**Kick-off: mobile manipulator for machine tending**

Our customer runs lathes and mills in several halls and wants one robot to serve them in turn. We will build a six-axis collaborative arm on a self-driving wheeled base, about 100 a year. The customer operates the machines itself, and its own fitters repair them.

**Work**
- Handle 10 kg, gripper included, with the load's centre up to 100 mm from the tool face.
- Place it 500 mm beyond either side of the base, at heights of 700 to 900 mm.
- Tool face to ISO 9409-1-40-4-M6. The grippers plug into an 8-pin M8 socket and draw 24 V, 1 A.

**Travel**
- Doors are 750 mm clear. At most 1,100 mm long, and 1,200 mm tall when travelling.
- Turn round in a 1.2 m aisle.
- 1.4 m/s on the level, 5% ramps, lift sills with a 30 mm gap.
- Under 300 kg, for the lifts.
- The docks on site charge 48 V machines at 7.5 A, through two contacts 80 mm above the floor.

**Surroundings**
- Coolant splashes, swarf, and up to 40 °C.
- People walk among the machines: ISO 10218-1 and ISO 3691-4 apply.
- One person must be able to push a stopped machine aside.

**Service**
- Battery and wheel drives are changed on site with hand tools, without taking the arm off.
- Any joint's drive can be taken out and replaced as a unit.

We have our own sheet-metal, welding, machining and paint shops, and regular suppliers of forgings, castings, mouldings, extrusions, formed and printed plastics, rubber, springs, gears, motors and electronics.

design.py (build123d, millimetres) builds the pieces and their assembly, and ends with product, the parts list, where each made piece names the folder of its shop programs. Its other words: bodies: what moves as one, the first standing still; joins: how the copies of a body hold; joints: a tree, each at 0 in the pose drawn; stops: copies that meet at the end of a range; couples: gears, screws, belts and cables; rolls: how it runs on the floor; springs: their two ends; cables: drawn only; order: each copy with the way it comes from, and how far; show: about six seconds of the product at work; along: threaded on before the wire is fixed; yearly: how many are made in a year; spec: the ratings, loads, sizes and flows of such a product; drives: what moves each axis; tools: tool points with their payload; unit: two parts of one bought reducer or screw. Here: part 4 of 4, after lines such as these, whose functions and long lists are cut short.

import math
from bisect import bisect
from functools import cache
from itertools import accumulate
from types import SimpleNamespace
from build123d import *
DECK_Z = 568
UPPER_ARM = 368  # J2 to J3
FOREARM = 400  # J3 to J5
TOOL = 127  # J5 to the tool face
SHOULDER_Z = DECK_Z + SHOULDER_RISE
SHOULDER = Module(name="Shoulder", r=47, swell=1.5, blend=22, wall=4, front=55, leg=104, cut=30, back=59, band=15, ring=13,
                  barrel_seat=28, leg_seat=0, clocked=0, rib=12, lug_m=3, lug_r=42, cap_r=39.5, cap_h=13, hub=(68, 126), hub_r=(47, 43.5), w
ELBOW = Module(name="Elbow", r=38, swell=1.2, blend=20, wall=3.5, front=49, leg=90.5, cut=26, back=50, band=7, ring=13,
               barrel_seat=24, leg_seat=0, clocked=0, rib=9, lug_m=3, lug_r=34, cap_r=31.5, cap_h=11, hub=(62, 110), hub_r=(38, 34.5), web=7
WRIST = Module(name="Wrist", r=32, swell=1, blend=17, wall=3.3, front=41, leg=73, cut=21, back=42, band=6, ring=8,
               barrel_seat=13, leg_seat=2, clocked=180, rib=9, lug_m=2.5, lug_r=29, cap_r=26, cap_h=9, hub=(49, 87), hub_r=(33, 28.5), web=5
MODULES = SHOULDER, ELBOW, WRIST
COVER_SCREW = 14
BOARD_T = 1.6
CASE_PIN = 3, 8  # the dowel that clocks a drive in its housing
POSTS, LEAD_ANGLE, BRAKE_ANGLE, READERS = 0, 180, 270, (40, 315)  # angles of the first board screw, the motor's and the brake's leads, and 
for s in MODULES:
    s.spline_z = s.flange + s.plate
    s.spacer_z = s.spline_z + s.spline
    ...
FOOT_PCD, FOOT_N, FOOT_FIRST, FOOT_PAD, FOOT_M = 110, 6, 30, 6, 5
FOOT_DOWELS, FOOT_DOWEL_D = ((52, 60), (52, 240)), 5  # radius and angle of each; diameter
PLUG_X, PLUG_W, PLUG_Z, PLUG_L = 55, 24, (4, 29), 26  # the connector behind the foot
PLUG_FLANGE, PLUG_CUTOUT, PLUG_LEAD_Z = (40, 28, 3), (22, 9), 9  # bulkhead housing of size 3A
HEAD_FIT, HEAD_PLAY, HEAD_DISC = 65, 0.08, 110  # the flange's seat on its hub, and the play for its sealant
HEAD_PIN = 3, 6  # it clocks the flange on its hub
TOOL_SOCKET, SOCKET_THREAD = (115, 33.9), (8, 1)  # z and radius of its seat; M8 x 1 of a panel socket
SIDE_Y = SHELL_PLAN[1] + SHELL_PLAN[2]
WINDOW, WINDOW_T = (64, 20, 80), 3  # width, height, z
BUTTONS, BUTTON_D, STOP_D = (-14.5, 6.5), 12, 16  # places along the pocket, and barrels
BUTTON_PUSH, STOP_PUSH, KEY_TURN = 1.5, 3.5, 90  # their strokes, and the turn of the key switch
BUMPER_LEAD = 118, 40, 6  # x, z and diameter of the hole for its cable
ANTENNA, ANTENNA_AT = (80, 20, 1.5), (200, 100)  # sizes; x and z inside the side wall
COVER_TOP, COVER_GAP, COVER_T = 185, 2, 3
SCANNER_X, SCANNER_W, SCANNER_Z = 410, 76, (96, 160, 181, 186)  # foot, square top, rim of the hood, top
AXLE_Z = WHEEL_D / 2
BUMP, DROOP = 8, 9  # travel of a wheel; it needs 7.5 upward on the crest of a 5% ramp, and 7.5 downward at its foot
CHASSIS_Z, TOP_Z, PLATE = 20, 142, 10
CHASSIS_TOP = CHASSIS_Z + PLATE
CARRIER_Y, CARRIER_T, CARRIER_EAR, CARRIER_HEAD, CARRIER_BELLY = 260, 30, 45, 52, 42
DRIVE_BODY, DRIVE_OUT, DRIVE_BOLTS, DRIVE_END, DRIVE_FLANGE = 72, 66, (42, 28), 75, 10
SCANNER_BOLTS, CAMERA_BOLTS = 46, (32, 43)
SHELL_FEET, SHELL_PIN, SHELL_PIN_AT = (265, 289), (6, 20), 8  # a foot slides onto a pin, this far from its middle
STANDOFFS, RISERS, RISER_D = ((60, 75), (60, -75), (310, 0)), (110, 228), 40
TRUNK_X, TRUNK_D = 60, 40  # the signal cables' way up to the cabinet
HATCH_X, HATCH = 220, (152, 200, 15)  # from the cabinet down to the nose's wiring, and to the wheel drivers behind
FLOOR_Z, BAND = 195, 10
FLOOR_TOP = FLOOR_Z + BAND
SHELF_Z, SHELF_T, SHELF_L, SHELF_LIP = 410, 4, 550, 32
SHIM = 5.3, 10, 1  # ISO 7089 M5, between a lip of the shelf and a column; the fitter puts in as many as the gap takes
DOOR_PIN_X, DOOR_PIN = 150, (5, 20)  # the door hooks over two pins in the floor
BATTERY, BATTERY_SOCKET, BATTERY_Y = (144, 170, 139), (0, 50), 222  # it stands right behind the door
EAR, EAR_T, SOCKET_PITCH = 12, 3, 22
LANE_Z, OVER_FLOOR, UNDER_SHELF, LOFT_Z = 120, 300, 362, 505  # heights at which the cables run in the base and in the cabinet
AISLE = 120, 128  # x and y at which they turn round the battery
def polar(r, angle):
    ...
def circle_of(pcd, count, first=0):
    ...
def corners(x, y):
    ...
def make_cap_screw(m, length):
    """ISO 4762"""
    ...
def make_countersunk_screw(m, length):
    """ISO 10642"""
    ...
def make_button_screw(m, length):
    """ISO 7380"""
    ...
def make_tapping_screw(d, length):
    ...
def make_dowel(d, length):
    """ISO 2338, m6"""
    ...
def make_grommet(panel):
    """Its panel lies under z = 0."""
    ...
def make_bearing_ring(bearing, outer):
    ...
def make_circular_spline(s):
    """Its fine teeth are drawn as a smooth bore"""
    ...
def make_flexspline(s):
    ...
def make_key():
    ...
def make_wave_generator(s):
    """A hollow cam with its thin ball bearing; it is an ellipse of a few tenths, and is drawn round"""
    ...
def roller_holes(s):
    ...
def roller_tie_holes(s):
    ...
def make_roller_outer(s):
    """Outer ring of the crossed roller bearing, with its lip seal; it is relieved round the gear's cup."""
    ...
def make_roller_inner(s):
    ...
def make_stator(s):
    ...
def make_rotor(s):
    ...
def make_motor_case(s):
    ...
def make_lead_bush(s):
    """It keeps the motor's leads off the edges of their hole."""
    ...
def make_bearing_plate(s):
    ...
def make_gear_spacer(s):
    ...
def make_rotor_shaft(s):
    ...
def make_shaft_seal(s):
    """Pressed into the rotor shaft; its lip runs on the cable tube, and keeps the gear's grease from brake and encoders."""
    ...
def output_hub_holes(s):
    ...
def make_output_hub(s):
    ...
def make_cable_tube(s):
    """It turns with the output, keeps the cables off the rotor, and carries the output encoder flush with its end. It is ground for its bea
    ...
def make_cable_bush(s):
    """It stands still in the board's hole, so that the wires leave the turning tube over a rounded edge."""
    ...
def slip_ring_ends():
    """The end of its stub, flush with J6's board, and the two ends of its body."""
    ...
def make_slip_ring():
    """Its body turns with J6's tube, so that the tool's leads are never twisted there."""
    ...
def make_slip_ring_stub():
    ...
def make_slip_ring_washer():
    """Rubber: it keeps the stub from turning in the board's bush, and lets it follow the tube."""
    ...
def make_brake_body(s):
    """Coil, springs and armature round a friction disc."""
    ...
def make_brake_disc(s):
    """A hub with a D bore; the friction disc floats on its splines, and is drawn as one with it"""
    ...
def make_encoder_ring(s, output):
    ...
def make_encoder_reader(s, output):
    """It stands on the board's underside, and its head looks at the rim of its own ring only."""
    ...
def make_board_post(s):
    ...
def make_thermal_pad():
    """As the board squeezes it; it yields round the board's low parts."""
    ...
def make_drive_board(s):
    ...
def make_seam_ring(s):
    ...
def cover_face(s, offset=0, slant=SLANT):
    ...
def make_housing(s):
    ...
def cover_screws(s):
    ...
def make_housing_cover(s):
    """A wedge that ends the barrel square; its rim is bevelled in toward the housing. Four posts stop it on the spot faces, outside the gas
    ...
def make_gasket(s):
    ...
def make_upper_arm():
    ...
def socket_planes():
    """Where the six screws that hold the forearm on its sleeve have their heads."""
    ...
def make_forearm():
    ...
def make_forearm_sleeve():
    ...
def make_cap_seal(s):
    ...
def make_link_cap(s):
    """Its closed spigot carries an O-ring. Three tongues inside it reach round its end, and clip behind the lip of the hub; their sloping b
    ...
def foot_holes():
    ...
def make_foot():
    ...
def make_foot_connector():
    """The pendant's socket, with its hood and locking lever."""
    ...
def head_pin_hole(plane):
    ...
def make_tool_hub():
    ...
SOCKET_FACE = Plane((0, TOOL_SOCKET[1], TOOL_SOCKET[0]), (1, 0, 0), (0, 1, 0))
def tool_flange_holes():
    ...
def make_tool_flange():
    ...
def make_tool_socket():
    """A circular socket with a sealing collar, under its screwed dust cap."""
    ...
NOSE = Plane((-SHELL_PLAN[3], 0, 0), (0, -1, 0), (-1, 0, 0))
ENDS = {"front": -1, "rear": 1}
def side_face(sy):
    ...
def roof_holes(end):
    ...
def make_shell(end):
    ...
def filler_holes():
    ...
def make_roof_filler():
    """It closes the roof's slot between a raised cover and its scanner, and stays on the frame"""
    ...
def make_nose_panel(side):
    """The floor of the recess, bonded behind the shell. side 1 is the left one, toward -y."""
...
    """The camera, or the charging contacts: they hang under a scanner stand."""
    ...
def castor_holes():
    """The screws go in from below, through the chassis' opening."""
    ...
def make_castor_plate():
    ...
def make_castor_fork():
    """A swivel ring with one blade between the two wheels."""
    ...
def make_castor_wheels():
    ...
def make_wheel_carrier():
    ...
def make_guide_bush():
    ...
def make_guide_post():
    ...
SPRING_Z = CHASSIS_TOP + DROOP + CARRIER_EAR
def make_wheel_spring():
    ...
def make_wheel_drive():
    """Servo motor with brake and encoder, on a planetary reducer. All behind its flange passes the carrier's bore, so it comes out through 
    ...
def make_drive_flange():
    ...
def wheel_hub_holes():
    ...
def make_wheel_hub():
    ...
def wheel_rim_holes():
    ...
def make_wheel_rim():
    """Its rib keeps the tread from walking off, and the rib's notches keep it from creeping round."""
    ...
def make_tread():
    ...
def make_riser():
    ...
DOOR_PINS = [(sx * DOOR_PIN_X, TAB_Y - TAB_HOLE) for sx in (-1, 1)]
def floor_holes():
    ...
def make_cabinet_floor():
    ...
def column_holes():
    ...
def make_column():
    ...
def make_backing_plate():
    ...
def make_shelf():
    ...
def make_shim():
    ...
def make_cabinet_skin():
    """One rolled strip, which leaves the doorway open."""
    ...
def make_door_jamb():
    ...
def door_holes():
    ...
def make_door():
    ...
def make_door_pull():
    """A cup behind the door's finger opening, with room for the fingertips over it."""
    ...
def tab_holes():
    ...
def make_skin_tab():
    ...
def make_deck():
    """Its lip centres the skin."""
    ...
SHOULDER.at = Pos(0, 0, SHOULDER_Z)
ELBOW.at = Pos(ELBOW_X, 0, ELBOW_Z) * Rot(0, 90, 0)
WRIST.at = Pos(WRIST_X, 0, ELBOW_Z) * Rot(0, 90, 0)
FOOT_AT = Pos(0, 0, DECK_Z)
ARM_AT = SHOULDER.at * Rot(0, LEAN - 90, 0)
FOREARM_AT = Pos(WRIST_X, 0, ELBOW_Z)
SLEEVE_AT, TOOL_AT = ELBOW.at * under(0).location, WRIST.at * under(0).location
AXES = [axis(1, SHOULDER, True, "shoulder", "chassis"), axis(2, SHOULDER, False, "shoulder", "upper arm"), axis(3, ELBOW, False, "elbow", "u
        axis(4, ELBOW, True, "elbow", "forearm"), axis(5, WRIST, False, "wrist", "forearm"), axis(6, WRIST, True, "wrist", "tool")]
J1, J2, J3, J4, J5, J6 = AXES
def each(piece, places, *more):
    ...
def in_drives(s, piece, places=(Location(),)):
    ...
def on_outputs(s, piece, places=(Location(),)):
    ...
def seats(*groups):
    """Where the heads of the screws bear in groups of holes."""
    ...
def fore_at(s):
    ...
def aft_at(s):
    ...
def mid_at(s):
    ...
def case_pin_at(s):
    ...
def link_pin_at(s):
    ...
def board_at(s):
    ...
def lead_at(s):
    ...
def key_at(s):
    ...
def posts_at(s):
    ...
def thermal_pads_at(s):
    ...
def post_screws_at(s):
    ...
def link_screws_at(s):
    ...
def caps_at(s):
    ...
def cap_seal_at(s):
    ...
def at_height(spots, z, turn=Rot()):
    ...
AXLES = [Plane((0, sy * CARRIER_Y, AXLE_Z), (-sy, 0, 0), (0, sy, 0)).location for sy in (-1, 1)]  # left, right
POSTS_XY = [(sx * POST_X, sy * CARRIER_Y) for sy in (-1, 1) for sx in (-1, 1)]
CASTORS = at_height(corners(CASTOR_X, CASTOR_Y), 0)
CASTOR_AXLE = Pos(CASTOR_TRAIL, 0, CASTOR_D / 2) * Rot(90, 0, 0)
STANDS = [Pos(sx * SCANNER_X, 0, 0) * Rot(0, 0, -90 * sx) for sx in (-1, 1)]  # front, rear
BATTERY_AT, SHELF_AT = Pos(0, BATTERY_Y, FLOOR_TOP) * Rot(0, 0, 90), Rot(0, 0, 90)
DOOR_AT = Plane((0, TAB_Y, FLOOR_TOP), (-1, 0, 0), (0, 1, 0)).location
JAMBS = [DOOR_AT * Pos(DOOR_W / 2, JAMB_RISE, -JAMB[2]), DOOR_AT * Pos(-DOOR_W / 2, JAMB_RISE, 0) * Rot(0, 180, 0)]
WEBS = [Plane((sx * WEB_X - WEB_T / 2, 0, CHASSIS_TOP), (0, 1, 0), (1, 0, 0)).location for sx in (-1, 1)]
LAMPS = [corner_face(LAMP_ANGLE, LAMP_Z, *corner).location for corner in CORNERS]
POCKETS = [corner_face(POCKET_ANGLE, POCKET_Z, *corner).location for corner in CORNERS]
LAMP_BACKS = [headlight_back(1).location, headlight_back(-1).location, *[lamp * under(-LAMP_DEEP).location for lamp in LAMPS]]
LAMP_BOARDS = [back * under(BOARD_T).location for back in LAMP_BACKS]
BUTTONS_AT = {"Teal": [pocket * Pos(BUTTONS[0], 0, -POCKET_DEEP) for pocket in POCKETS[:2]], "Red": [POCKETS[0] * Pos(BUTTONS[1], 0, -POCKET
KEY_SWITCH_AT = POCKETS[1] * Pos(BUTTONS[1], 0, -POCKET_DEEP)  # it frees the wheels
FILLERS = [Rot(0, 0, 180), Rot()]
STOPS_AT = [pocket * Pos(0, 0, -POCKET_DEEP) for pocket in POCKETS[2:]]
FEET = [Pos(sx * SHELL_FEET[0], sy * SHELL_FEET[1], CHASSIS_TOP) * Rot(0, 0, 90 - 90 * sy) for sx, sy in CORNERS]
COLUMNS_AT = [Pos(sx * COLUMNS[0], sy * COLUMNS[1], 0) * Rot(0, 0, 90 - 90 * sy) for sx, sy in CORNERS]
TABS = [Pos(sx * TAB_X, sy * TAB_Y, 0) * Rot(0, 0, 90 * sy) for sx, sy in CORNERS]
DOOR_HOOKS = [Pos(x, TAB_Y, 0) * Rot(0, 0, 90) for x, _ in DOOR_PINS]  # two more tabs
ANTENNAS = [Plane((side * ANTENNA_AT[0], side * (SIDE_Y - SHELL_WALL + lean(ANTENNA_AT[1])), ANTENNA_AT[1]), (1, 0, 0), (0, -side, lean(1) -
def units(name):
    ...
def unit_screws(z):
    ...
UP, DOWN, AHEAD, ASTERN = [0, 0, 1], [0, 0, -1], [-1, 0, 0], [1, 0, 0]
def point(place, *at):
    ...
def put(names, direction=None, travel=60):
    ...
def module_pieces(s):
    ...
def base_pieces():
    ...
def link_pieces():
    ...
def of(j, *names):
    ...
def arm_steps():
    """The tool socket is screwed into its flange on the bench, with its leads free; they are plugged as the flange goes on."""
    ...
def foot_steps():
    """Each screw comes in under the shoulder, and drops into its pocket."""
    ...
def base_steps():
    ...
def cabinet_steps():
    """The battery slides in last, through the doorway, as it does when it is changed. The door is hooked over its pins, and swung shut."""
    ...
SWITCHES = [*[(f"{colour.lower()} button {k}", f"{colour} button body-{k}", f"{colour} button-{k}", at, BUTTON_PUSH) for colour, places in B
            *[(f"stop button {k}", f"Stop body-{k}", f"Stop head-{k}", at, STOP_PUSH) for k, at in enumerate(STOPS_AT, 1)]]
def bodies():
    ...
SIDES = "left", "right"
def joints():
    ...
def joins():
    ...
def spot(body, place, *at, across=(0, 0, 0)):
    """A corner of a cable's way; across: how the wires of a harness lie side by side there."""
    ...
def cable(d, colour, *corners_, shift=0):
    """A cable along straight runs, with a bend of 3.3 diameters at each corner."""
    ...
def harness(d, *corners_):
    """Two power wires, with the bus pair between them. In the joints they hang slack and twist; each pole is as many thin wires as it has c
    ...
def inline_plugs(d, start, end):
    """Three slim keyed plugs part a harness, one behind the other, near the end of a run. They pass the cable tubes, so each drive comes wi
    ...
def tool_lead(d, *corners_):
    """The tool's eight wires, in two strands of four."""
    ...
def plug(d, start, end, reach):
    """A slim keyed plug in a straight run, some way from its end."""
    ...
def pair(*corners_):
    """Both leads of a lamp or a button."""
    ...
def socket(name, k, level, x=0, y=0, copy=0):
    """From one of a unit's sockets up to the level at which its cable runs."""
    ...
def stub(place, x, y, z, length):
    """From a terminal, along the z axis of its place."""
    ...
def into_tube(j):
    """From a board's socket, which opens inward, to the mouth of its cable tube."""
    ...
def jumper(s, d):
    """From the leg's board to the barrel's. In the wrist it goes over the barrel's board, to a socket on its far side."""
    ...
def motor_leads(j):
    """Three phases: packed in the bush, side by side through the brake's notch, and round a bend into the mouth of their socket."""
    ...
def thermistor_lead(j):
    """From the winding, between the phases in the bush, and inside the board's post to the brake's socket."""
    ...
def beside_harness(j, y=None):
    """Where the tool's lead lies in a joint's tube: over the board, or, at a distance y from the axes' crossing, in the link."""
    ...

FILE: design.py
def through_housing(first, second):
    """From one tube's mouth to the other's, round the barrel's drive."""
    ends = beside_harness(first), beside_harness(second)
    leg, barrel = (Plane(first.s.at).to_local_coords(end.at) for end in (ends if first.leg else ends[::-1]))
    return [ends[0], spot(first.case, first.s.at, barrel.X, barrel.Y, leg.Z, across=(1, 0, 0)), ends[1]]


def tool_cables():
    """From the arm controller's tool port to the slip ring, without touching a board; and from the slip ring to the socket. Plugs part them in each link, and in the head."""
    foot, level = beside_harness(J1, SHOULDER_Z - UNDER_SHELF - 6), UNDER_SHELF + 6
    rising = [spot("chassis", Location(), *at, across=(1, 0, 0)) for at in socket("Arm controller", 2, level, 6)]
    upper = beside_harness(J2, 98), beside_harness(J3, 88)
    fore = [beside_harness(J4, FOREARM - 210), *[spot("forearm", FOREARM_AT, x, y, 0, across=(0, 0, 1)) for x, y in ((200, -35), (163, -63))], beside_harness(J5, 73)]
    stub, _, body = slip_ring_ends()
    top, z = beside_harness(J5), -WRIST.leg_at - stub
    y = Plane(WRIST.at).to_local_coords(top.at).Y
    in_wrist = [spot("wrist", WRIST.at, 0, *at, across=(1, 0, 0)) for at in ((y, -12), (y, z + 4.7), (0, z + 4.7), (0, z))]
    in_head = [spot("tool", TOOL_AT, 0, *at, across=(1, 0, 0)) for at in ((0, WRIST.leg_at + body), (0, TOOL_SOCKET[0]), (TOOL_SOCKET[1] - 8, TOOL_SOCKET[0]))]
    return [*tool_lead(1.8, *rising, foot, *through_housing(J1, J2), *upper, *through_housing(J3, J4), *fore, top, in_wrist[0]), *tool_lead(1.4, *in_wrist), *tool_lead(1.4, *in_head),
            plug(4.5, beside_harness(J1), foot, 90), plug(4.5, *upper, 80), plug(4.5, *fore[-2:], 70), plug(4.5, top, in_wrist[0], -5), plug(4.5, *in_head[:2], 5)]


def arm_cables():
    flat = lambda body, place, *corners_: [spot(body, place, x, y, 0, across=(0, 0, 1)) for x, y in corners_]
    rising = [spot("chassis", Location(), *at, across=(0, 1, 0)) for at in (*socket("Arm controller", 2, UNDER_SHELF), (0, 0, UNDER_SHELF))]
    upper, fore = flat("upper arm", ARM_AT, (0, -104), (UPPER_ARM, -94)), flat("forearm", FOREARM_AT, (207, 0), (205, -40), (165, -68), (0, -76.5))
    found = [*harness(2.4, *rising, *into_tube(J1)[::-1]), *inline_plugs(2.4, into_tube(J1)[1], rising[-1]), *jumper(SHOULDER, 2.4),
             *harness(2, *into_tube(J2), *upper, *into_tube(J3)[::-1]), *inline_plugs(2, *upper), *jumper(ELBOW, 2),
             *harness(1.4, *into_tube(J4), *fore, *into_tube(J5)[::-1]), *inline_plugs(1.4, *fore[-2:]), *jumper(WRIST, 1.4),
             *tool_cables(),
             cable(4, "grey", *socket("Arm controller", 3, UNDER_SHELF), (12, 0, UNDER_SHELF), (12, 0, DECK_Z + PLUG_LEAD_Z), (PLUG_X, 0, DECK_Z + PLUG_LEAD_Z))]
    for j in AXES:
        found += [*motor_leads(j), thermistor_lead(j), cable(1.4, "yellow", *[spot(j.case, j.at, *polar(j.s.lead[0], BRAKE_ANGLE), z) for z in (j.s.post_z, j.s.board_z)])]  # and the brake's pair
    return found


def trunk(k, name, index, x=0, y=0, level=LANE_Z):
    """From a unit on the shelf down to a level, at one of the trunk's places: twelve in an outer ring, and six more inside it."""
    dx, dy = polar(13, 30 * k) if k < 12 else polar(7, 60 * k)
    return [*socket(name, index, LOFT_Z + 5 * (k % 3), x, y), (TRUNK_X + dx, dy, LOFT_Z + 5 * (k % 3)), (TRUNK_X + dx, dy, level)]


def lane(y, *xs):
    """Along the base, through the windows of the webs."""
    return [(x, y, LANE_Z) for x in xs]


def shell_plug(d, x, y):
    """It parts a lead of the shell in its lane, a hand's width from a hatch."""
    return cable(d, "white", *lane(y, x - 6, x + 6))


def drop(terminal, start):
    """From the lanes' height down to where a terminal's stub starts."""
    return [*[(*start[:2], LANE_Z)] * (abs(start[2] - LANE_Z) > 10), start, terminal]


def link(d, colour, level, start, end, *between):
    """From socket to socket; each is (unit, number, x, y, copy)."""
    ends = [socket(name, k, level, *more) for name, k, *more in (start, end)]
    return cable(d, colour, *ends[0], *[(*at, level) for at in between], *ends[1][::-1])


def battery(x, level):
    terminal = point(BATTERY_AT, x, BATTERY_SOCKET[1], BATTERY[2] + 6)
    return [tuple(terminal), (*terminal[:2], level)]


def power_cables():
    """Each has both poles: 2 x 4 mm2 in the thickest."""
    left, right = (-AISLE[0], AISLE[1]), AISLE
    charging = [(SCANNER_X + CAMERA_BOLTS[0] - 14, 0, WINDOW[2]), (330, 0, WINDOW[2]), (HATCH_X, -22, 95), *[(*at, OVER_FLOOR + 25) for at in ((HATCH_X, -22), right, left)]]
    found = [cable(7, "orange", *battery(-20, UNDER_SHELF + 20), *socket("Fuse box", 3, UNDER_SHELF + 20)[::-1]),
             link(7, "orange", OVER_FLOOR + 12, ("Fuse box", 2), ("Contactor", 0, 6, 3), left, right),
             link(5, "orange", OVER_FLOOR - 20, ("Fuse box", 1), ("Converter", 0)),
             link(7, "orange", OVER_FLOOR, ("Contactor", 0, 4, -3), ("Wheel driver", 0, -4)),
             link(7, "orange", 100, ("Wheel driver", 0, 4), ("Wheel driver", 0, 0, 0, 1)),
             link(7, "orange", UNDER_SHELF, ("Contactor", 0, -5, 3), ("Arm controller", 0), (AISLE[0], 60), (-40, 40)),
             cable(6, "orange", *charging, *socket("Fuse box", 0, OVER_FLOOR + 25, 4)[::-1]),
             cable(6, "orange", *socket("Fuse box", 0, UNDER_SHELF + 30, -4), *battery(0, UNDER_SHELF + 30)[::-1]),
             cable(5, "grey", *trunk(2, "Safety controller", 0, -5, level=OVER_FLOOR - 15), *socket("Converter", 2, OVER_FLOOR - 15)[::-1]),
             link(4, "grey", UNDER_SHELF - 8, ("Converter", 1), ("Arm controller", 4)),
             link(4, "grey", OVER_FLOOR - 24, ("Converter", 3), ("Wheel driver", 3, 5, 3, 1)),
             link(4, "grey", 100, ("Wheel driver", 3, 5, -3, 1), ("Wheel driver", 3, 5)),
             link(4, "grey", OVER_FLOOR - 30, ("Converter", 4), ("Signal module", 0, 7.5, 3))]
    for copy, (side, sy) in enumerate(zip(SIDES[::-1], (1, -1))):  # motor with brake, and encoder; they are unplugged at the driver
        for d, k, y, way_y in ((6, 1, DRIVE_END + 18, 150), (4, 2, DRIVE_END + 6, 137)):
            start = socket("Wheel driver", k, LANE_Z, copy=copy)
            found.append(cable(d, "orange" if k == 1 else "green", *start, *lane(sy * way_y, start[0][0], 100),
                               *[spot(f"{side} carrier", Location(), x, sy * y, AXLE_Z + 29) for x in (50, 11)]))
    return found


def data_cables():
    """CAN is violet, Ethernet blue, coaxial black."""
    found = [cable(4, "violet", *trunk(8, "Computer", 5), *socket("Wheel driver", 4, LANE_Z, -4, 0, 1)[::-1]),
             link(4, "violet", 92, ("Wheel driver", 4, 4, 0, 1), ("Wheel driver", 4, 4)),
             link(4, "violet", 108, ("Wheel driver", 4, -4), ("Signal module", 1, 7.5, -3)),
             cable(4, "blue", *trunk(5, "Computer", 4), *lane(20, -280), (-340, 20, WINDOW[2]), (-SCANNER_X - CAMERA_BOLTS[0] + 14, 20, WINDOW[2])),
             *[cable(4, "blue", *trunk(k, "Computer", 3, 5 * sx), *lane(8 * sx, sx * (SCANNER_X - SCANNER_W / 2))) for k, sx in ((15, -1), (12, 1))],
             link(4, "blue", LOFT_Z - 20, ("Computer", 1, -5), ("Radio", 0), (0, 50)),
             link(4, "blue", LOFT_Z + 15, ("Computer", 1, 5), ("Safety controller", 4, 6)),
             cable(4, "blue", *socket("Computer", 2, LOFT_Z + 20), (-12, 0, LOFT_Z + 20), (-12, 0, UNDER_SHELF), *socket("Arm controller", 1, UNDER_SHELF)[::-1])]
    for index, (k, side, x), at in zip((1, 2), ((16, -1, 45), (13, 1, 75)), ANTENNAS):
        found.append(cable(2.8, "black", *trunk(k, "Radio", index), *lane(side * 210, x, side * ANTENNA_AT[0]), *stub(at, 0, 0, ANTENNA[2], 20)[::-1]))
        found.append(shell_plug(6, side * (ANTENNA_AT[0] - 30), side * 210))
    return found


def signal_cables():
    """The safety circuits are yellow."""
    safety = lambda k, index, *place, **level: trunk(k, "Safety controller", index, *place, **level)
    module = lambda k: socket("Signal module", k % 2, LANE_Z, 3 * (k // 2) - 7.5, 3 - 6 * (k // 2 % 2))
    found = [cable(3, "grey", *safety(6, 0, 5, -3, level=OVER_FLOOR + 40), (*AISLE, OVER_FLOOR + 40), *socket("Contactor", 0, OVER_FLOOR + 40, -6, -4)[::-1]),
             link(4, "grey", LOFT_Z - 10, ("Safety controller", 0, 5, 3), ("Computer", 0)),
             cable(4, "yellow", *safety(0, 1, -5), *socket("Wheel driver", 3, LANE_Z, -6)[::-1]),
             link(4, "yellow", 92, ("Wheel driver", 3, -1), ("Wheel driver", 3, -1, 0, 1)),
             link(4, "yellow", LOFT_Z, ("Safety controller", 3, 6), ("Arm controller", 5), (130, -150)),
             *pair(*socket("Signal module", 1, 84, 7.5, 3), *socket("Sounder", 0, 84)[::-1]),
             cable(4, "yellow", *safety(4, 1, 5), *lane(8, SCANNER_W / 2 - SCANNER_X)),
             cable(4, "yellow", *safety(11, 2, -5), *lane(-8, SCANNER_X - SCANNER_W / 2))]
    for k, sy, at in zip((10, 1), (-1, 1), STOPS_AT):
        found.append(cable(4, "yellow", *safety(k, 2 + (k == 1), 5 if k == 10 else -6), *lane(sy * 196, 80, 250), *drop(*stub(at, 0, 0, -30, -16))))
        found.append(shell_plug(7, HATCH_X, sy * 196))
    for k, sx in ((9, -1), (3, 1)):  # each safety edge has its lead at one end plug
        found.append(cable(3, "yellow", *safety(k, 3, 0, sx * 3), *lane(sx * 204, 70, sx * 105), (sx * 105, sx * 290, 60), (sx * BUMPER_LEAD[0], sx * 290, BUMPER_LEAD[1]),
                           (sx * BUMPER_LEAD[0], sx * (SIDE_Y + 1.5), BUMPER_LEAD[1])))
        found.append(plug(6, *[spot("chassis", Location(), sx * 105, sx * y, z) for y, z in ((204, LANE_Z), (290, 60))], 10))  # reached through the wheel's opening
    start, wake, reset, key = (drop(*stub(at, 0, 0, -20, -12)) for at in (*BUTTONS_AT["Teal"], *BUTTONS_AT["Red"], KEY_SWITCH_AT))
    for k, sy, end in ((17, -1, reset), (14, 1, key)):
        found += [cable(3, "yellow", *safety(k, 4, 3 * sy - 3), *lane(sy * 196, 55, -280), *end), shell_plug(6, -HATCH_X, sy * 196)]
    hatch = [(20 - HATCH_X, HATCH[1] / 2 - 8, z) for z in (UNDER_SHELF + 4, LANE_Z)]
    found += [*pair(*battery(20, UNDER_SHELF + 4), *hatch, *wake), plug(5, *[spot("chassis", Location(), *at) for at in hatch], 100)]
    for k, end in enumerate([*[drop(*stub(back, 0, 0, BOARD_T, 24)) for back in LAMP_BACKS], start]):
        x, y, _ = end[-1]
        way_y = math.copysign(165 + 3.2 * k, y)
        found += [*pair(*module(k), *lane(way_y, 170, math.copysign(280, x)), *end), shell_plug(4, math.copysign(190 + 14 * (k % 4), x), way_y)]
    return found

# Rails:
#   48 V, battery, 15 Ah, 45 A: to the fuse box. Its 25 A fuse feeds the contactor, and that the bridges of both wheel drivers (10 A each) and the arm controller; the base stands while the arm works.
#   48 V, charging contacts, 7.5 A: through the 10 A fuse to the battery's protection board, which switches them live only on the dock.
#   24 V, converter, 8 A, behind the 7.5 A fuse and ahead of the contactor, by the grey cables: logic and brakes of both wheel drivers, logic of the arm controller,
#     safety controller (and from it computer, scanners, contactor coil) and signal module (lamps, sounder). Radio and camera are fed by their data cables.
#   48 V, arm controller, 9 A, cut at 19 A, with the CAN FD pair: through J1 to its board, and from board to board as far as J6's, which ends the bus. The plugs bear 19.5 A to J4 and 6 A beyond,
#     where the controller keeps J5 and J6 to 5 A together. Each wrist board takes its own 3 A from the passing bus through a 4 A fuse. Each board makes its own 8 V and 3.3 V.
#   24 V, tool port of the arm controller, 1.5 A: isolated, short-circuit proof, and fed ahead of the contactor, so a gripper keeps its load through every stop. With two inputs, two outputs and RS-485
#     it goes by the green lead and the slip ring (three rings a pole) to the eight pins of the tool socket. Neither 48 V nor the joints' bus reaches the tool.
# Motors, brakes, thermistors and encoders of J1 to J6: the joint's board, by three phase wires and the yellow and the white lead; the encoders' readers stand on it. Peak motor currents: 14 A, 11 A and 4 A.
#   An open brake gets 24 V, by pulses. A board counts its joint's turns, and stores the count whenever the brake closes.
#   A board has two channels. Its controller reads the motor's encoder and makes the PWM; its monitor reads the output's encoder. Each has its own transceiver to the arm controller's safety monitor, and they compare.
#   The monitor switches the gate drivers' supply, and a brake opens only through a transistor of each. Either can so take the torque off and close the brake; both ways are read back and tested at each start.
# Wheel motors with brakes, and their encoders: the wheel drivers, by an orange and a green cable each.
# Commands and odometry: CANopen from the computer to the left driver, the right driver and the signal module, which ends the bus.
#   Ethernet from the computer to both scanners, camera, radio, arm controller and safety controller. The radio has two antennas behind the shell.
# Scanners, safety edges, stop buttons, the red button and the key switch: inputs of the safety controller, by the yellow cables; others take its outputs to both wheel drivers and the arm controller.
#   A scanner or an edge: the motors brake to rest and hold there with the power on. If either channel of a joint sees it move, or falls silent, the stop becomes that of a stop button.
#   A stop button: the motors brake for 0.5 s at most, the brakes close, and then safe torque off and the contactor drop. The red button resets; the contactor precharges.
#   The key switch, which stays turned: the contactor drops, and the wheels' brakes alone open from 24 V, so that one person can push. Over 0.3 m/s, as on a ramp, they close until the key is turned anew.
#   An arm's brake opens only from the pendant, out of the arm's reach, while its enabling switch is held: the arm controller puts 24 V and 1 A on the bus, and the chosen joint shorts its windings first.
#   A loaded J2 then sinks at about 5 degrees a second; its monitor closes the brake at 10. The drives stop at 10% of charge, which leaves the rest for this.
# The right teal button wakes the battery. The left one (start), the lamps and the sounder: the signal module, by a white and a brown lead each. There is no fan.
def cables():
    return [*arm_cables(), *power_cables(), *data_cables(), *signal_cables()]


if __name__ == "__main__":
    assembly = Compound(children=[
        Location() * make_chassis(),  # Chassis-1
        *each(make_web(), WEBS),  # Frame web
        *each(make_castor_bridge(), CASTORS),  # Castor bridge
        *each(make_castor_plate(), CASTORS),  # Castor plate
        *each(make_castor_fork(), CASTORS),  # Castor fork
        *each(make_castor_wheels(), CASTORS, [CASTOR_AXLE]),  # Castor wheels
        *each(make_cap_screw(6, 12), CASTORS, seats(castor_holes())),  # Castor screw
        *each(make_guide_post(), at_height(POSTS_XY, 0)),  # Guide post
        *each(make_countersunk_screw(8, 20), [*at_height(POSTS_XY, CHASSIS_Z, Rot(180, 0, 0)), *at_height(POSTS_XY, TOP_Z + PLATE)]),  # Post screw
        *each(make_wheel_carrier(), AXLES),  # Wheel carrier
        *each(make_guide_bush(), at_height(POSTS_XY, CHASSIS_TOP + DROOP + 2.5)),  # Guide bush
        *each(make_wheel_spring(), at_height(POSTS_XY, SPRING_Z)),  # Wheel spring
        *each(make_wheel_drive(), AXLES),  # Wheel drive
        *each(make_drive_flange(), AXLES),  # Wheel drive flange
        *each(make_cap_screw(6, 20), AXLES, at_height(corners(*DRIVE_BOLTS), CARRIER_T / 2 + DRIVE_FLANGE)),  # Drive screw
        *each(make_wheel_hub(), AXLES),  # Wheel hub
        *each(make_cap_screw(4, 20), AXLES, seats(wheel_hub_holes()[0])),  # Hub screw
        *each(make_wheel_rim(), AXLES),  # Wheel rim
        *each(make_tread(), AXLES),  # Tread
        *each(make_cap_screw(5, 12), AXLES, seats(*wheel_rim_holes())),  # Rim screw
        BATTERY_AT * make_battery(),  # Battery-1
        *each(make_cap_screw(5, 10), [BATTERY_AT], at_height(BATTERY_SPOTS, EAR_T)),  # Battery screw
        *units("Wheel driver"),  # Wheel driver
        *units("Sounder"),  # Sounder
        *units("Signal module"),  # Signal module
        *each(make_cap_screw(4, 10), unit_screws(CHASSIS_TOP)),  # Base unit screw
        *each(make_scanner_stand(), STANDS),  # Scanner stand
        *each(make_cap_screw(5, 10), STANDS, seats(stand_holes()[0])),  # Stand screw
        *each(make_scanner(), STANDS),  # Scanner
        *each(make_cap_screw(4, 8), STANDS, stand_holes()[1].places(4)),  # Scanner screw
        STANDS[0] * make_end_unit(camera=True),  # Camera-1
        STANDS[1] * make_end_unit(camera=False),  # Charging contacts-1
        *each(make_cap_screw(3, 10), STANDS, seats(stand_holes()[2])),  # Camera screw
        Location() * make_top_plate(),  # Top plate-1
        *each(make_countersunk_screw(6, 20), seats(top_holes()[0])),  # Top plate screw
        Location() * make_shell("front"),  # Front shell-1
        Location() * make_shell("rear"),  # Rear shell-1
        Location() * make_nose_panel(1),  # Left nose panel-1
        Location() * make_nose_panel(-1),  # Right nose panel-1
        Location() * make_headlight(1),  # Left headlight-1
        Location() * make_headlight(-1),  # Right headlight-1
        NOSE.location * Pos(0, WINDOW[2], -WINDOW_T - 0.6) * make_nose_window(),  # Nose window-1
        *each(make_corner_lamp(), LAMPS),  # Corner lamp
        *each(make_lamp_board(), LAMP_BOARDS),  # Lamp board
        *each(make_tapping_screw(2.2, 6.5), LAMP_BACKS, at_height(LAMP_SPOTS, BOARD_T)),  # Lamp screw
        *each(make_pocket(BUTTONS, BUTTON_D), POCKETS[:2]),  # Button pocket
        *each(make_pocket([0], STOP_D), POCKETS[2:]),  # Stop pocket
        *each(make_button_body(), BUTTONS_AT["Teal"]),  # Teal button body
        *each(make_button_face(), BUTTONS_AT["Teal"]),  # Teal button
        *each(make_panel_nut(BUTTON_D), BUTTONS_AT["Teal"]),  # Teal button nut
        *each(make_button_body(), BUTTONS_AT["Red"]),  # Red button body
        *each(make_button_face(), BUTTONS_AT["Red"]),  # Red button
        *each(make_panel_nut(BUTTON_D), BUTTONS_AT["Red"]),  # Red button nut
        KEY_SWITCH_AT * make_key_switch_body(),  # Key switch body-1
        KEY_SWITCH_AT * make_key_switch_barrel(),  # Key switch barrel-1
        KEY_SWITCH_AT * make_panel_nut(BUTTON_D),  # Key switch nut-1
        *each(make_stop_body(), STOPS_AT),  # Stop body
        *each(make_stop_head(), STOPS_AT),  # Stop head
        *each(make_panel_nut(STOP_D), STOPS_AT),  # Stop nut
        *each(make_bumper(), [Rot(0, 0, 180), Rot()]),  # Bumper
        *each(make_shell_foot(), FEET),  # Shell foot
        *each(make_dowel(*SHELL_PIN), at_height(SHELL_PINS, CHASSIS_Z)),  # Shell pin
        *each(make_button_screw(5, 12), seats(*map(roof_holes, ENDS))),  # Shell screw
        *each(make_roof_filler(), FILLERS),  # Roof filler
        *each(make_cap_screw(4, 12), FILLERS, seats(filler_holes())),  # Filler screw
        *each(make_wheel_arch(), [side_face(-1).location, side_face(1).location]),  # Wheel arch
        *each(make_antenna(), ANTENNAS),  # Antenna
        *each(make_standoff(), at_height(STANDOFFS_XY, TOP_Z + PLATE)),  # Standoff
        Location() * make_raised_cover("front"),  # Front raised cover-1
        Location() * make_raised_cover("rear"),  # Rear raised cover-1
        *each(make_cap_screw(5, 10), at_height(STANDOFFS_XY, COVER_TOP)),  # Raised cover screw
        *each(make_riser(), at_height(corners(*RISERS), 0)),  # Riser
        Location() * make_cabinet_floor(),  # Cabinet floor-1
        *each(make_cap_screw(10, 65), seats(floor_holes()[0])),  # Riser screw
        *each(make_column(), COLUMNS_AT),  # Column
        Location() * make_backing_plate(),  # Backing plate-1
        *units("Arm controller"),  # Arm controller
        *units("Fuse box"),  # Fuse box
        *units("Contactor"),  # Contactor
        *units("Converter"),  # Converter
        *each(make_cap_screw(4, 10), unit_screws(FLOOR_TOP)),  # Floor unit screw
        *each(make_grommet(PLATE), [Pos(TRUNK_X, 0, z) for z in (TOP_Z + PLATE, FLOOR_TOP)]),  # Grommet
        SHELF_AT * make_shelf(),  # Shelf-1
        *each(make_shim(), COLUMNS_AT, column_holes()[0].places()),  # Shelf shim
        *each(make_cap_screw(4, 10), COLUMNS_AT, column_holes()[0].places(SHIM[2] + SHELF_T)),  # Shelf screw
        *units("Computer"),  # Computer
        *units("Safety controller"),  # Safety controller
        *units("Radio"),  # Radio
        *each(make_cap_screw(4, 8), unit_screws(SHELF_Z)),  # Shelf unit screw
        Location() * make_cabinet_skin(),  # Cabinet skin-1
        *each(make_skin_tab(), TABS + DOOR_HOOKS),  # Skin tab
        *each(make_cap_screw(5, 10), TABS, seats(*tab_holes())),  # Tab screw
        *each(make_door_jamb(), JAMBS),  # Door jamb
        DOOR_AT * make_door(),  # Door-1
        DOOR_AT * make_door_pull(),  # Door pull-1
        *each(make_dowel(*DOOR_PIN), at_height(DOOR_PINS, FLOOR_Z)),  # Door pin
        *each(make_button_screw(4, 6), [DOOR_AT], seats(*door_holes())),  # Door screw
        Location() * make_deck(),  # Deck-1
        *each(make_dowel(FOOT_DOWEL_D, 16), at_height([polar(*spot) for spot in FOOT_DOWELS], DECK_Z - 10)),  # Foot dowel
        FOOT_AT * make_foot(),  # Foot-1
        *each(make_cap_screw(FOOT_M, 30), [FOOT_AT], at_height(circle_of(FOOT_PCD, FOOT_N, FOOT_FIRST), FOOT_PAD)),  # Foot screw
        FOOT_AT * make_foot_connector(),  # Foot connector-1
        *each(make_cap_screw(3, 10), [FOOT_AT], foot_holes()[-1].places(PLUG_FLANGE[2])),  # Connector screw
        ARM_AT * make_upper_arm(),  # Upper arm-1
        SLEEVE_AT * make_forearm_sleeve(),  # Forearm sleeve-1
        FOREARM_AT * make_forearm(),  # Forearm-1
        *each(make_countersunk_screw(5, 16), [FOREARM_AT], [plane.location for plane in socket_planes()]),  # Forearm screw
        TOOL_AT * make_tool_hub(),  # Tool hub-1
        TOOL_AT * make_tool_flange(),  # Tool flange-1
        TOOL_AT * head_pin_hole(HEAD_DISC).places(-HEAD_PIN[1] / 2)[0] * make_dowel(*HEAD_PIN),  # Tool dowel-1
        *each(make_cap_screw(3, 14), [TOOL_AT], seats(tool_flange_holes()[0])),  # Tool flange screw
        TOOL_AT * SOCKET_FACE.location * make_tool_socket(),  # Tool socket-1
        J6.at * make_slip_ring(),  # Slip ring-1
        J6.at * make_slip_ring_stub(),  # Slip ring stub-1
        J6.at * make_slip_ring_washer(),  # Slip ring washer-1
        SHOULDER.at * make_housing(SHOULDER),  # Shoulder housing-1
        SHOULDER.at * cover_face(SHOULDER).location * make_gasket(SHOULDER),  # Shoulder gasket-1
        SHOULDER.at * make_housing_cover(SHOULDER),  # Shoulder cover-1
        *each(make_cap_screw(SHOULDER.lug_m, COVER_SCREW), [SHOULDER.at], [plane.location for plane in cover_screws(SHOULDER)]),  # Shoulder cover screw
        caps_at(SHOULDER) * make_link_cap(SHOULDER),  # Shoulder cap-1
        cap_seal_at(SHOULDER) * make_cap_seal(SHOULDER),  # Shoulder cap seal-1
        *each(make_seam_ring(SHOULDER), [j.ring for j in AXES if j.s is SHOULDER]),  # Shoulder seam ring
        *in_drives(SHOULDER, make_motor_case(SHOULDER)),  # Shoulder motor case
        *in_drives(SHOULDER, make_lead_bush(SHOULDER), lead_at(SHOULDER)),  # Shoulder lead bush
        *in_drives(SHOULDER, make_stator(SHOULDER)),  # Shoulder stator
        *in_drives(SHOULDER, make_rotor(SHOULDER)),  # Shoulder rotor
        *in_drives(SHOULDER, make_rotor_shaft(SHOULDER)),  # Shoulder rotor shaft
        *in_drives(SHOULDER, make_key(), key_at(SHOULDER)),  # Shoulder key
        *in_drives(SHOULDER, make_bearing_plate(SHOULDER)),  # Shoulder bearing plate
        *in_drives(SHOULDER, make_wave_generator(SHOULDER)),  # Shoulder wave generator
        *in_drives(SHOULDER, make_circular_spline(SHOULDER)),  # Shoulder circular spline
        *in_drives(SHOULDER, make_gear_spacer(SHOULDER)),  # Shoulder gear spacer
        *in_drives(SHOULDER, make_roller_outer(SHOULDER)),  # Shoulder roller outer ring
        *in_drives(SHOULDER, make_brake_body(SHOULDER)),  # Shoulder brake
        *in_drives(SHOULDER, make_brake_disc(SHOULDER)),  # Shoulder brake disc
        *in_drives(SHOULDER, make_bearing_ring(SHOULDER.fore, outer=False), fore_at(SHOULDER)),  # Shoulder front inner ring
        *in_drives(SHOULDER, make_bearing_ring(SHOULDER.fore, outer=True), fore_at(SHOULDER)),  # Shoulder front outer ring
        *in_drives(SHOULDER, make_bearing_ring(SHOULDER.aft, outer=False), aft_at(SHOULDER)),  # Shoulder rear inner ring
        *in_drives(SHOULDER, make_bearing_ring(SHOULDER.aft, outer=True), aft_at(SHOULDER)),  # Shoulder rear outer ring
        *in_drives(SHOULDER, make_bearing_ring(SHOULDER.mid, outer=False), mid_at(SHOULDER)),  # Shoulder tube inner ring
        *in_drives(SHOULDER, make_bearing_ring(SHOULDER.mid, outer=True), mid_at(SHOULDER)),  # Shoulder tube outer ring
        *in_drives(SHOULDER, make_shaft_seal(SHOULDER)),  # Shoulder shaft seal
        *in_drives(SHOULDER, make_encoder_ring(SHOULDER, output=False)),  # Shoulder motor encoder ring
        *in_drives(SHOULDER, make_encoder_reader(SHOULDER, output=False)),  # Shoulder motor encoder reader
        *in_drives(SHOULDER, make_encoder_reader(SHOULDER, output=True)),  # Shoulder output encoder reader
        *in_drives(SHOULDER, make_drive_board(SHOULDER), board_at(SHOULDER)),  # Shoulder drive board
        *in_drives(SHOULDER, make_cable_bush(SHOULDER), board_at(SHOULDER)),  # Shoulder cable bush
        *in_drives(SHOULDER, make_board_post(SHOULDER), posts_at(SHOULDER)),  # Shoulder board post
        *in_drives(SHOULDER, make_thermal_pad(), thermal_pads_at(SHOULDER)),  # Shoulder thermal pad
        *in_drives(SHOULDER, make_cap_screw(SHOULDER.post_m, SHOULDER.post_screw), post_screws_at(SHOULDER)),  # Shoulder board screw
        *in_drives(SHOULDER, make_cap_screw(SHOULDER.m, SHOULDER.stack_screw), seats(roller_holes(SHOULDER))),  # Shoulder stack screw
        *in_drives(SHOULDER, make_cap_screw(*SHOULDER.tie), seats(roller_tie_holes(SHOULDER))),  # Shoulder tie screw
        *in_drives(SHOULDER, make_dowel(*CASE_PIN), case_pin_at(SHOULDER)),  # Shoulder case dowel
        *on_outputs(SHOULDER, make_dowel(*SHOULDER.pin), link_pin_at(SHOULDER)),  # Shoulder link dowel
        *on_outputs(SHOULDER, make_roller_inner(SHOULDER)),  # Shoulder roller inner ring
        *on_outputs(SHOULDER, make_flexspline(SHOULDER)),  # Shoulder flexspline
        *on_outputs(SHOULDER, make_output_hub(SHOULDER)),  # Shoulder output hub
        *on_outputs(SHOULDER, make_cable_tube(SHOULDER)),  # Shoulder cable tube
        *on_outputs(SHOULDER, make_encoder_ring(SHOULDER, output=True)),  # Shoulder output encoder ring
        *on_outputs(SHOULDER, make_cap_screw(SHOULDER.boss_m, SHOULDER.boss_screw), seats(*output_hub_holes(SHOULDER))),  # Shoulder flexspline screw
        *on_outputs(SHOULDER, make_cap_screw(SHOULDER.link_m, SHOULDER.link_screw), link_screws_at(SHOULDER)),  # Shoulder link screw
        ELBOW.at * make_housing(ELBOW),  # Elbow housing-1
        ELBOW.at * cover_face(ELBOW).location * make_gasket(ELBOW),  # Elbow gasket-1
        ELBOW.at * make_housing_cover(ELBOW),  # Elbow cover-1
        *each(make_cap_screw(ELBOW.lug_m, COVER_SCREW), [ELBOW.at], [plane.location for plane in cover_screws(ELBOW)]),  # Elbow cover screw
        caps_at(ELBOW) * make_link_cap(ELBOW),  # Elbow cap-1
        cap_seal_at(ELBOW) * make_cap_seal(ELBOW),  # Elbow cap seal-1
        *each(make_seam_ring(ELBOW), [j.ring for j in AXES if j.s is ELBOW]),  # Elbow seam ring
        *in_drives(ELBOW, make_motor_case(ELBOW)),  # Elbow motor case
        *in_drives(ELBOW, make_lead_bush(ELBOW), lead_at(ELBOW)),  # Elbow lead bush
        *in_drives(ELBOW, make_stator(ELBOW)),  # Elbow stator
        *in_drives(ELBOW, make_rotor(ELBOW)),  # Elbow rotor
        *in_drives(ELBOW, make_rotor_shaft(ELBOW)),  # Elbow rotor shaft
        *in_drives(ELBOW, make_key(), key_at(ELBOW)),  # Elbow key
        *in_drives(ELBOW, make_bearing_plate(ELBOW)),  # Elbow bearing plate
        *in_drives(ELBOW, make_wave_generator(ELBOW)),  # Elbow wave generator
        *in_drives(ELBOW, make_circular_spline(ELBOW)),  # Elbow circular spline
        *in_drives(ELBOW, make_gear_spacer(ELBOW)),  # Elbow gear spacer
        *in_drives(ELBOW, make_roller_outer(ELBOW)),  # Elbow roller outer ring
        *in_drives(ELBOW, make_brake_body(ELBOW)),  # Elbow brake
        *in_drives(ELBOW, make_brake_disc(ELBOW)),  # Elbow brake disc
        *in_drives(ELBOW, make_bearing_ring(ELBOW.fore, outer=False), fore_at(ELBOW)),  # Elbow front inner ring
        *in_drives(ELBOW, make_bearing_ring(ELBOW.fore, outer=True), fore_at(ELBOW)),  # Elbow front outer ring
        *in_drives(ELBOW, make_bearing_ring(ELBOW.aft, outer=False), aft_at(ELBOW)),  # Elbow rear inner ring
        *in_drives(ELBOW, make_bearing_ring(ELBOW.aft, outer=True), aft_at(ELBOW)),  # Elbow rear outer ring
        *in_drives(ELBOW, make_bearing_ring(ELBOW.mid, outer=False), mid_at(ELBOW)),  # Elbow tube inner ring
        *in_drives(ELBOW, make_bearing_ring(ELBOW.mid, outer=True), mid_at(ELBOW)),  # Elbow tube outer ring
        *in_drives(ELBOW, make_shaft_seal(ELBOW)),  # Elbow shaft seal
        *in_drives(ELBOW, make_encoder_ring(ELBOW, output=False)),  # Elbow motor encoder ring
        *in_drives(ELBOW, make_encoder_reader(ELBOW, output=False)),  # Elbow motor encoder reader
        *in_drives(ELBOW, make_encoder_reader(ELBOW, output=True)),  # Elbow output encoder reader
        *in_drives(ELBOW, make_drive_board(ELBOW), board_at(ELBOW)),  # Elbow drive board
        *in_drives(ELBOW, make_cable_bush(ELBOW), board_at(ELBOW)),  # Elbow cable bush
        *in_drives(ELBOW, make_board_post(ELBOW), posts_at(ELBOW)),  # Elbow board post
        *in_drives(ELBOW, make_thermal_pad(), thermal_pads_at(ELBOW)),  # Elbow thermal pad
        *in_drives(ELBOW, make_cap_screw(ELBOW.post_m, ELBOW.post_screw), post_screws_at(ELBOW)),  # Elbow board screw
        *in_drives(ELBOW, make_cap_screw(ELBOW.m, ELBOW.stack_screw), seats(roller_holes(ELBOW))),  # Elbow stack screw
        *in_drives(ELBOW, make_cap_screw(*ELBOW.tie), seats(roller_tie_holes(ELBOW))),  # Elbow tie screw
        *in_drives(ELBOW, make_dowel(*CASE_PIN), case_pin_at(ELBOW)),  # Elbow case dowel
        *on_outputs(ELBOW, make_dowel(*ELBOW.pin), link_pin_at(ELBOW)),  # Elbow link dowel
        *on_outputs(ELBOW, make_roller_inner(ELBOW)),  # Elbow roller inner ring
        *on_outputs(ELBOW, make_flexspline(ELBOW)),  # Elbow flexspline
        *on_outputs(ELBOW, make_output_hub(ELBOW)),  # Elbow output hub
        *on_outputs(ELBOW, make_cable_tube(ELBOW)),  # Elbow cable tube
        *on_outputs(ELBOW, make_encoder_ring(ELBOW, output=True)),  # Elbow output encoder ring
        *on_outputs(ELBOW, make_cap_screw(ELBOW.boss_m, ELBOW.boss_screw), seats(*output_hub_holes(ELBOW))),  # Elbow flexspline screw
        *on_outputs(ELBOW, make_cap_screw(ELBOW.link_m, ELBOW.link_screw), link_screws_at(ELBOW)),  # Elbow link screw
        WRIST.at * make_housing(WRIST),  # Wrist housing-1
        WRIST.at * cover_face(WRIST).location * make_gasket(WRIST),  # Wrist gasket-1
        WRIST.at * make_housing_cover(WRIST),  # Wrist cover-1
        *each(make_cap_screw(WRIST.lug_m, COVER_SCREW), [WRIST.at], [plane.location for plane in cover_screws(WRIST)]),  # Wrist cover screw
        caps_at(WRIST) * make_link_cap(WRIST),  # Wrist cap-1
        cap_seal_at(WRIST) * make_cap_seal(WRIST),  # Wrist cap seal-1
        *each(make_seam_ring(WRIST), [j.ring for j in AXES if j.s is WRIST]),  # Wrist seam ring
        *in_drives(WRIST, make_motor_case(WRIST)),  # Wrist motor case
        *in_drives(WRIST, make_lead_bush(WRIST), lead_at(WRIST)),  # Wrist lead bush
        *in_drives(WRIST, make_stator(WRIST)),  # Wrist stator
        *in_drives(WRIST, make_rotor(WRIST)),  # Wrist rotor
        *in_drives(WRIST, make_rotor_shaft(WRIST)),  # Wrist rotor shaft
        *in_drives(WRIST, make_key(), key_at(WRIST)),  # Wrist key
        *in_drives(WRIST, make_bearing_plate(WRIST)),  # Wrist bearing plate
        *in_drives(WRIST, make_wave_generator(WRIST)),  # Wrist wave generator
        *in_drives(WRIST, make_circular_spline(WRIST)),  # Wrist circular spline
        *in_drives(WRIST, make_gear_spacer(WRIST)),  # Wrist gear spacer
        *in_drives(WRIST, make_roller_outer(WRIST)),  # Wrist roller outer ring
        *in_drives(WRIST, make_brake_body(WRIST)),  # Wrist brake
        *in_drives(WRIST, make_brake_disc(WRIST)),  # Wrist brake disc
        *in_drives(WRIST, make_bearing_ring(WRIST.fore, outer=False), fore_at(WRIST)),  # Wrist front inner ring
        *in_drives(WRIST, make_bearing_ring(WRIST.fore, outer=True), fore_at(WRIST)),  # Wrist front outer ring
        *in_drives(WRIST, make_bearing_ring(WRIST.aft, outer=False), aft_at(WRIST)),  # Wrist rear inner ring
        *in_drives(WRIST, make_bearing_ring(WRIST.aft, outer=True), aft_at(WRIST)),  # Wrist rear outer ring
        *in_drives(WRIST, make_bearing_ring(WRIST.mid, outer=False), mid_at(WRIST)),  # Wrist tube inner ring
        *in_drives(WRIST, make_bearing_ring(WRIST.mid, outer=True), mid_at(WRIST)),  # Wrist tube outer ring
        *in_drives(WRIST, make_shaft_seal(WRIST)),  # Wrist shaft seal
        *in_drives(WRIST, make_encoder_ring(WRIST, output=False)),  # Wrist motor encoder ring
        *in_drives(WRIST, make_encoder_reader(WRIST, output=False)),  # Wrist motor encoder reader
        *in_drives(WRIST, make_encoder_reader(WRIST, output=True)),  # Wrist output encoder reader
        *in_drives(WRIST, make_drive_board(WRIST), board_at(WRIST)),  # Wrist drive board
        *in_drives(WRIST, make_cable_bush(WRIST), board_at(WRIST)),  # Wrist cable bush
        *in_drives(WRIST, make_board_post(WRIST), posts_at(WRIST)),  # Wrist board post
        *in_drives(WRIST, make_cap_screw(WRIST.post_m, WRIST.post_screw), post_screws_at(WRIST)),  # Wrist board screw
        *in_drives(WRIST, make_cap_screw(WRIST.m, WRIST.stack_screw), seats(roller_holes(WRIST))),  # Wrist stack screw
        *in_drives(WRIST, make_cap_screw(*WRIST.tie), seats(roller_tie_holes(WRIST))),  # Wrist tie screw
        *in_drives(WRIST, make_dowel(*CASE_PIN), case_pin_at(WRIST)),  # Wrist case dowel
        *on_outputs(WRIST, make_dowel(*WRIST.pin), link_pin_at(WRIST)),  # Wrist link dowel
        *on_outputs(WRIST, make_roller_inner(WRIST)),  # Wrist roller inner ring
        *on_outputs(WRIST, make_flexspline(WRIST)),  # Wrist flexspline
        *on_outputs(WRIST, make_output_hub(WRIST)),  # Wrist output hub
        *on_outputs(WRIST, make_cable_tube(WRIST)),  # Wrist cable tube
        *on_outputs(WRIST, make_encoder_ring(WRIST, output=True)),  # Wrist output encoder ring
        *on_outputs(WRIST, make_cap_screw(WRIST.boss_m, WRIST.boss_screw), seats(*output_hub_holes(WRIST))),  # Wrist flexspline screw
        *on_outputs(WRIST, make_cap_screw(WRIST.link_m, WRIST.link_screw), link_screws_at(WRIST)),  # Wrist link screw
    ])

product = {
    "name": "AMR-mobile manipulator",
    "yearly": 100,
    "pieces": {**base_pieces(), **link_pieces(), **{name: piece for s in MODULES for name, piece in module_pieces(s).items()}},
    "bodies": bodies(),
    "joins": joins(),

    "joints": joints(),
    "stops": [*[{"joint": f"{side} suspension", "at": at, "between": [f"Wheel carrier-{k}", other]} for k, side in enumerate(SIDES, 1) for at, other in ((-DROOP, "Chassis-1"), (BUMP, "Top plate-1"))],
              *[{"joint": name, "at": at, "between": [moving, fixed]} for name, fixed, moving, _, stroke in SWITCHES for at in (0, stroke)],
              *[{"joint": "key switch", "at": at, "between": ["Key switch barrel-1", "Key switch body-1"]} for at in (0, KEY_TURN)]],
    "couples": [{"follows": f"{j.name} rotor", "drive": j.name, "ratio": j.s.ratio * (1 if j in (J1, J3, J5) else -1), "between": of(j, "wave generator", "flexspline"), "unit": True} for j in AXES],
    "springs": [{"copy": f"Wheel spring-{k + 1}", "from": [f"{SIDES[k // 2]} carrier", [*spot, SPRING_Z]], "to": ["chassis", [*spot, TOP_Z]]} for k, spot in enumerate(POSTS_XY)],
    # rated: what a joint gives without a break, within its gear's mean torque: the motors give 134, 76 and 26 N m through the gear, and make 42 V or less at full speed.
    # With 10 kg in the flange's face at full reach J2, J3 and J5 hold 121, 64 and 13 N m; with its centre 100 mm out 131, 74 and 23, against brakes of 192, 128 and 40.
    # J3 is then over its gear's mean torque, so the controller keeps that mean over the cycle, or the forearm 30 degrees or more off level.
    # J1's bearing is allowed 156 N m of tilt in running and 460 at rest, so the controller keeps J2 under 150 N m but in an emergency stop.
    "drives": [*[{"joint": j.name, "by": of(j, "stator", "rotor"), "rated": j.s.rated, "peak": j.s.peak, "speed": j.s.speed, "brake": True} for j in AXES],
               *[{"joint": f"{side} wheel", "by": [f"Wheel drive-{k}", f"Wheel drive flange-{k}"], "rated": 17, "peak": 50, "speed": 1200, "brake": True} for k, side in enumerate(SIDES, 1)]],
    "tools": [{"on": "Tool flange-1", "at": point(TOOL_AT, 0, 0, TOOL), "payload_kg": 10}],
    "rolls": {"along": AHEAD, "wheels": [*[[f"{side} wheel", f"Tread-{k}"] for k, side in enumerate(SIDES, 1)], *[[f"castor {k} roll", f"Castor wheels-{k}"] for k in range(1, 5)]]},
    "cables": cables(),
    "order": [*base_steps(), *cabinet_steps(), *arm_steps(), put("@arm", UP), *foot_steps()],
    "show": [{"move": {"roll": 400}, "seconds": 1.4}, {"move": {"J1": 90, "J2": -75, "J3": 55, "J5": -70}, "seconds": 1.6}, {"move": {"J2": -90, "J3": 60, "J5": -60, "J6": 180}, "seconds": 0.9},
             {"move": {"J1": 170, "J2": -30, "J3": 20, "J4": 90, "J5": 80, "J6": 0}, "seconds": 1.4}, {"move": {"J1": 0, "J2": 0, "J3": 0, "J4": 0, "J5": 0}, "seconds": 1.7}],
    "spec": {"size": [950, 650, 1066], "grams": 250000, "volts": 48, "mates": [["Tool flange-1", "PCD 40"]]},
}
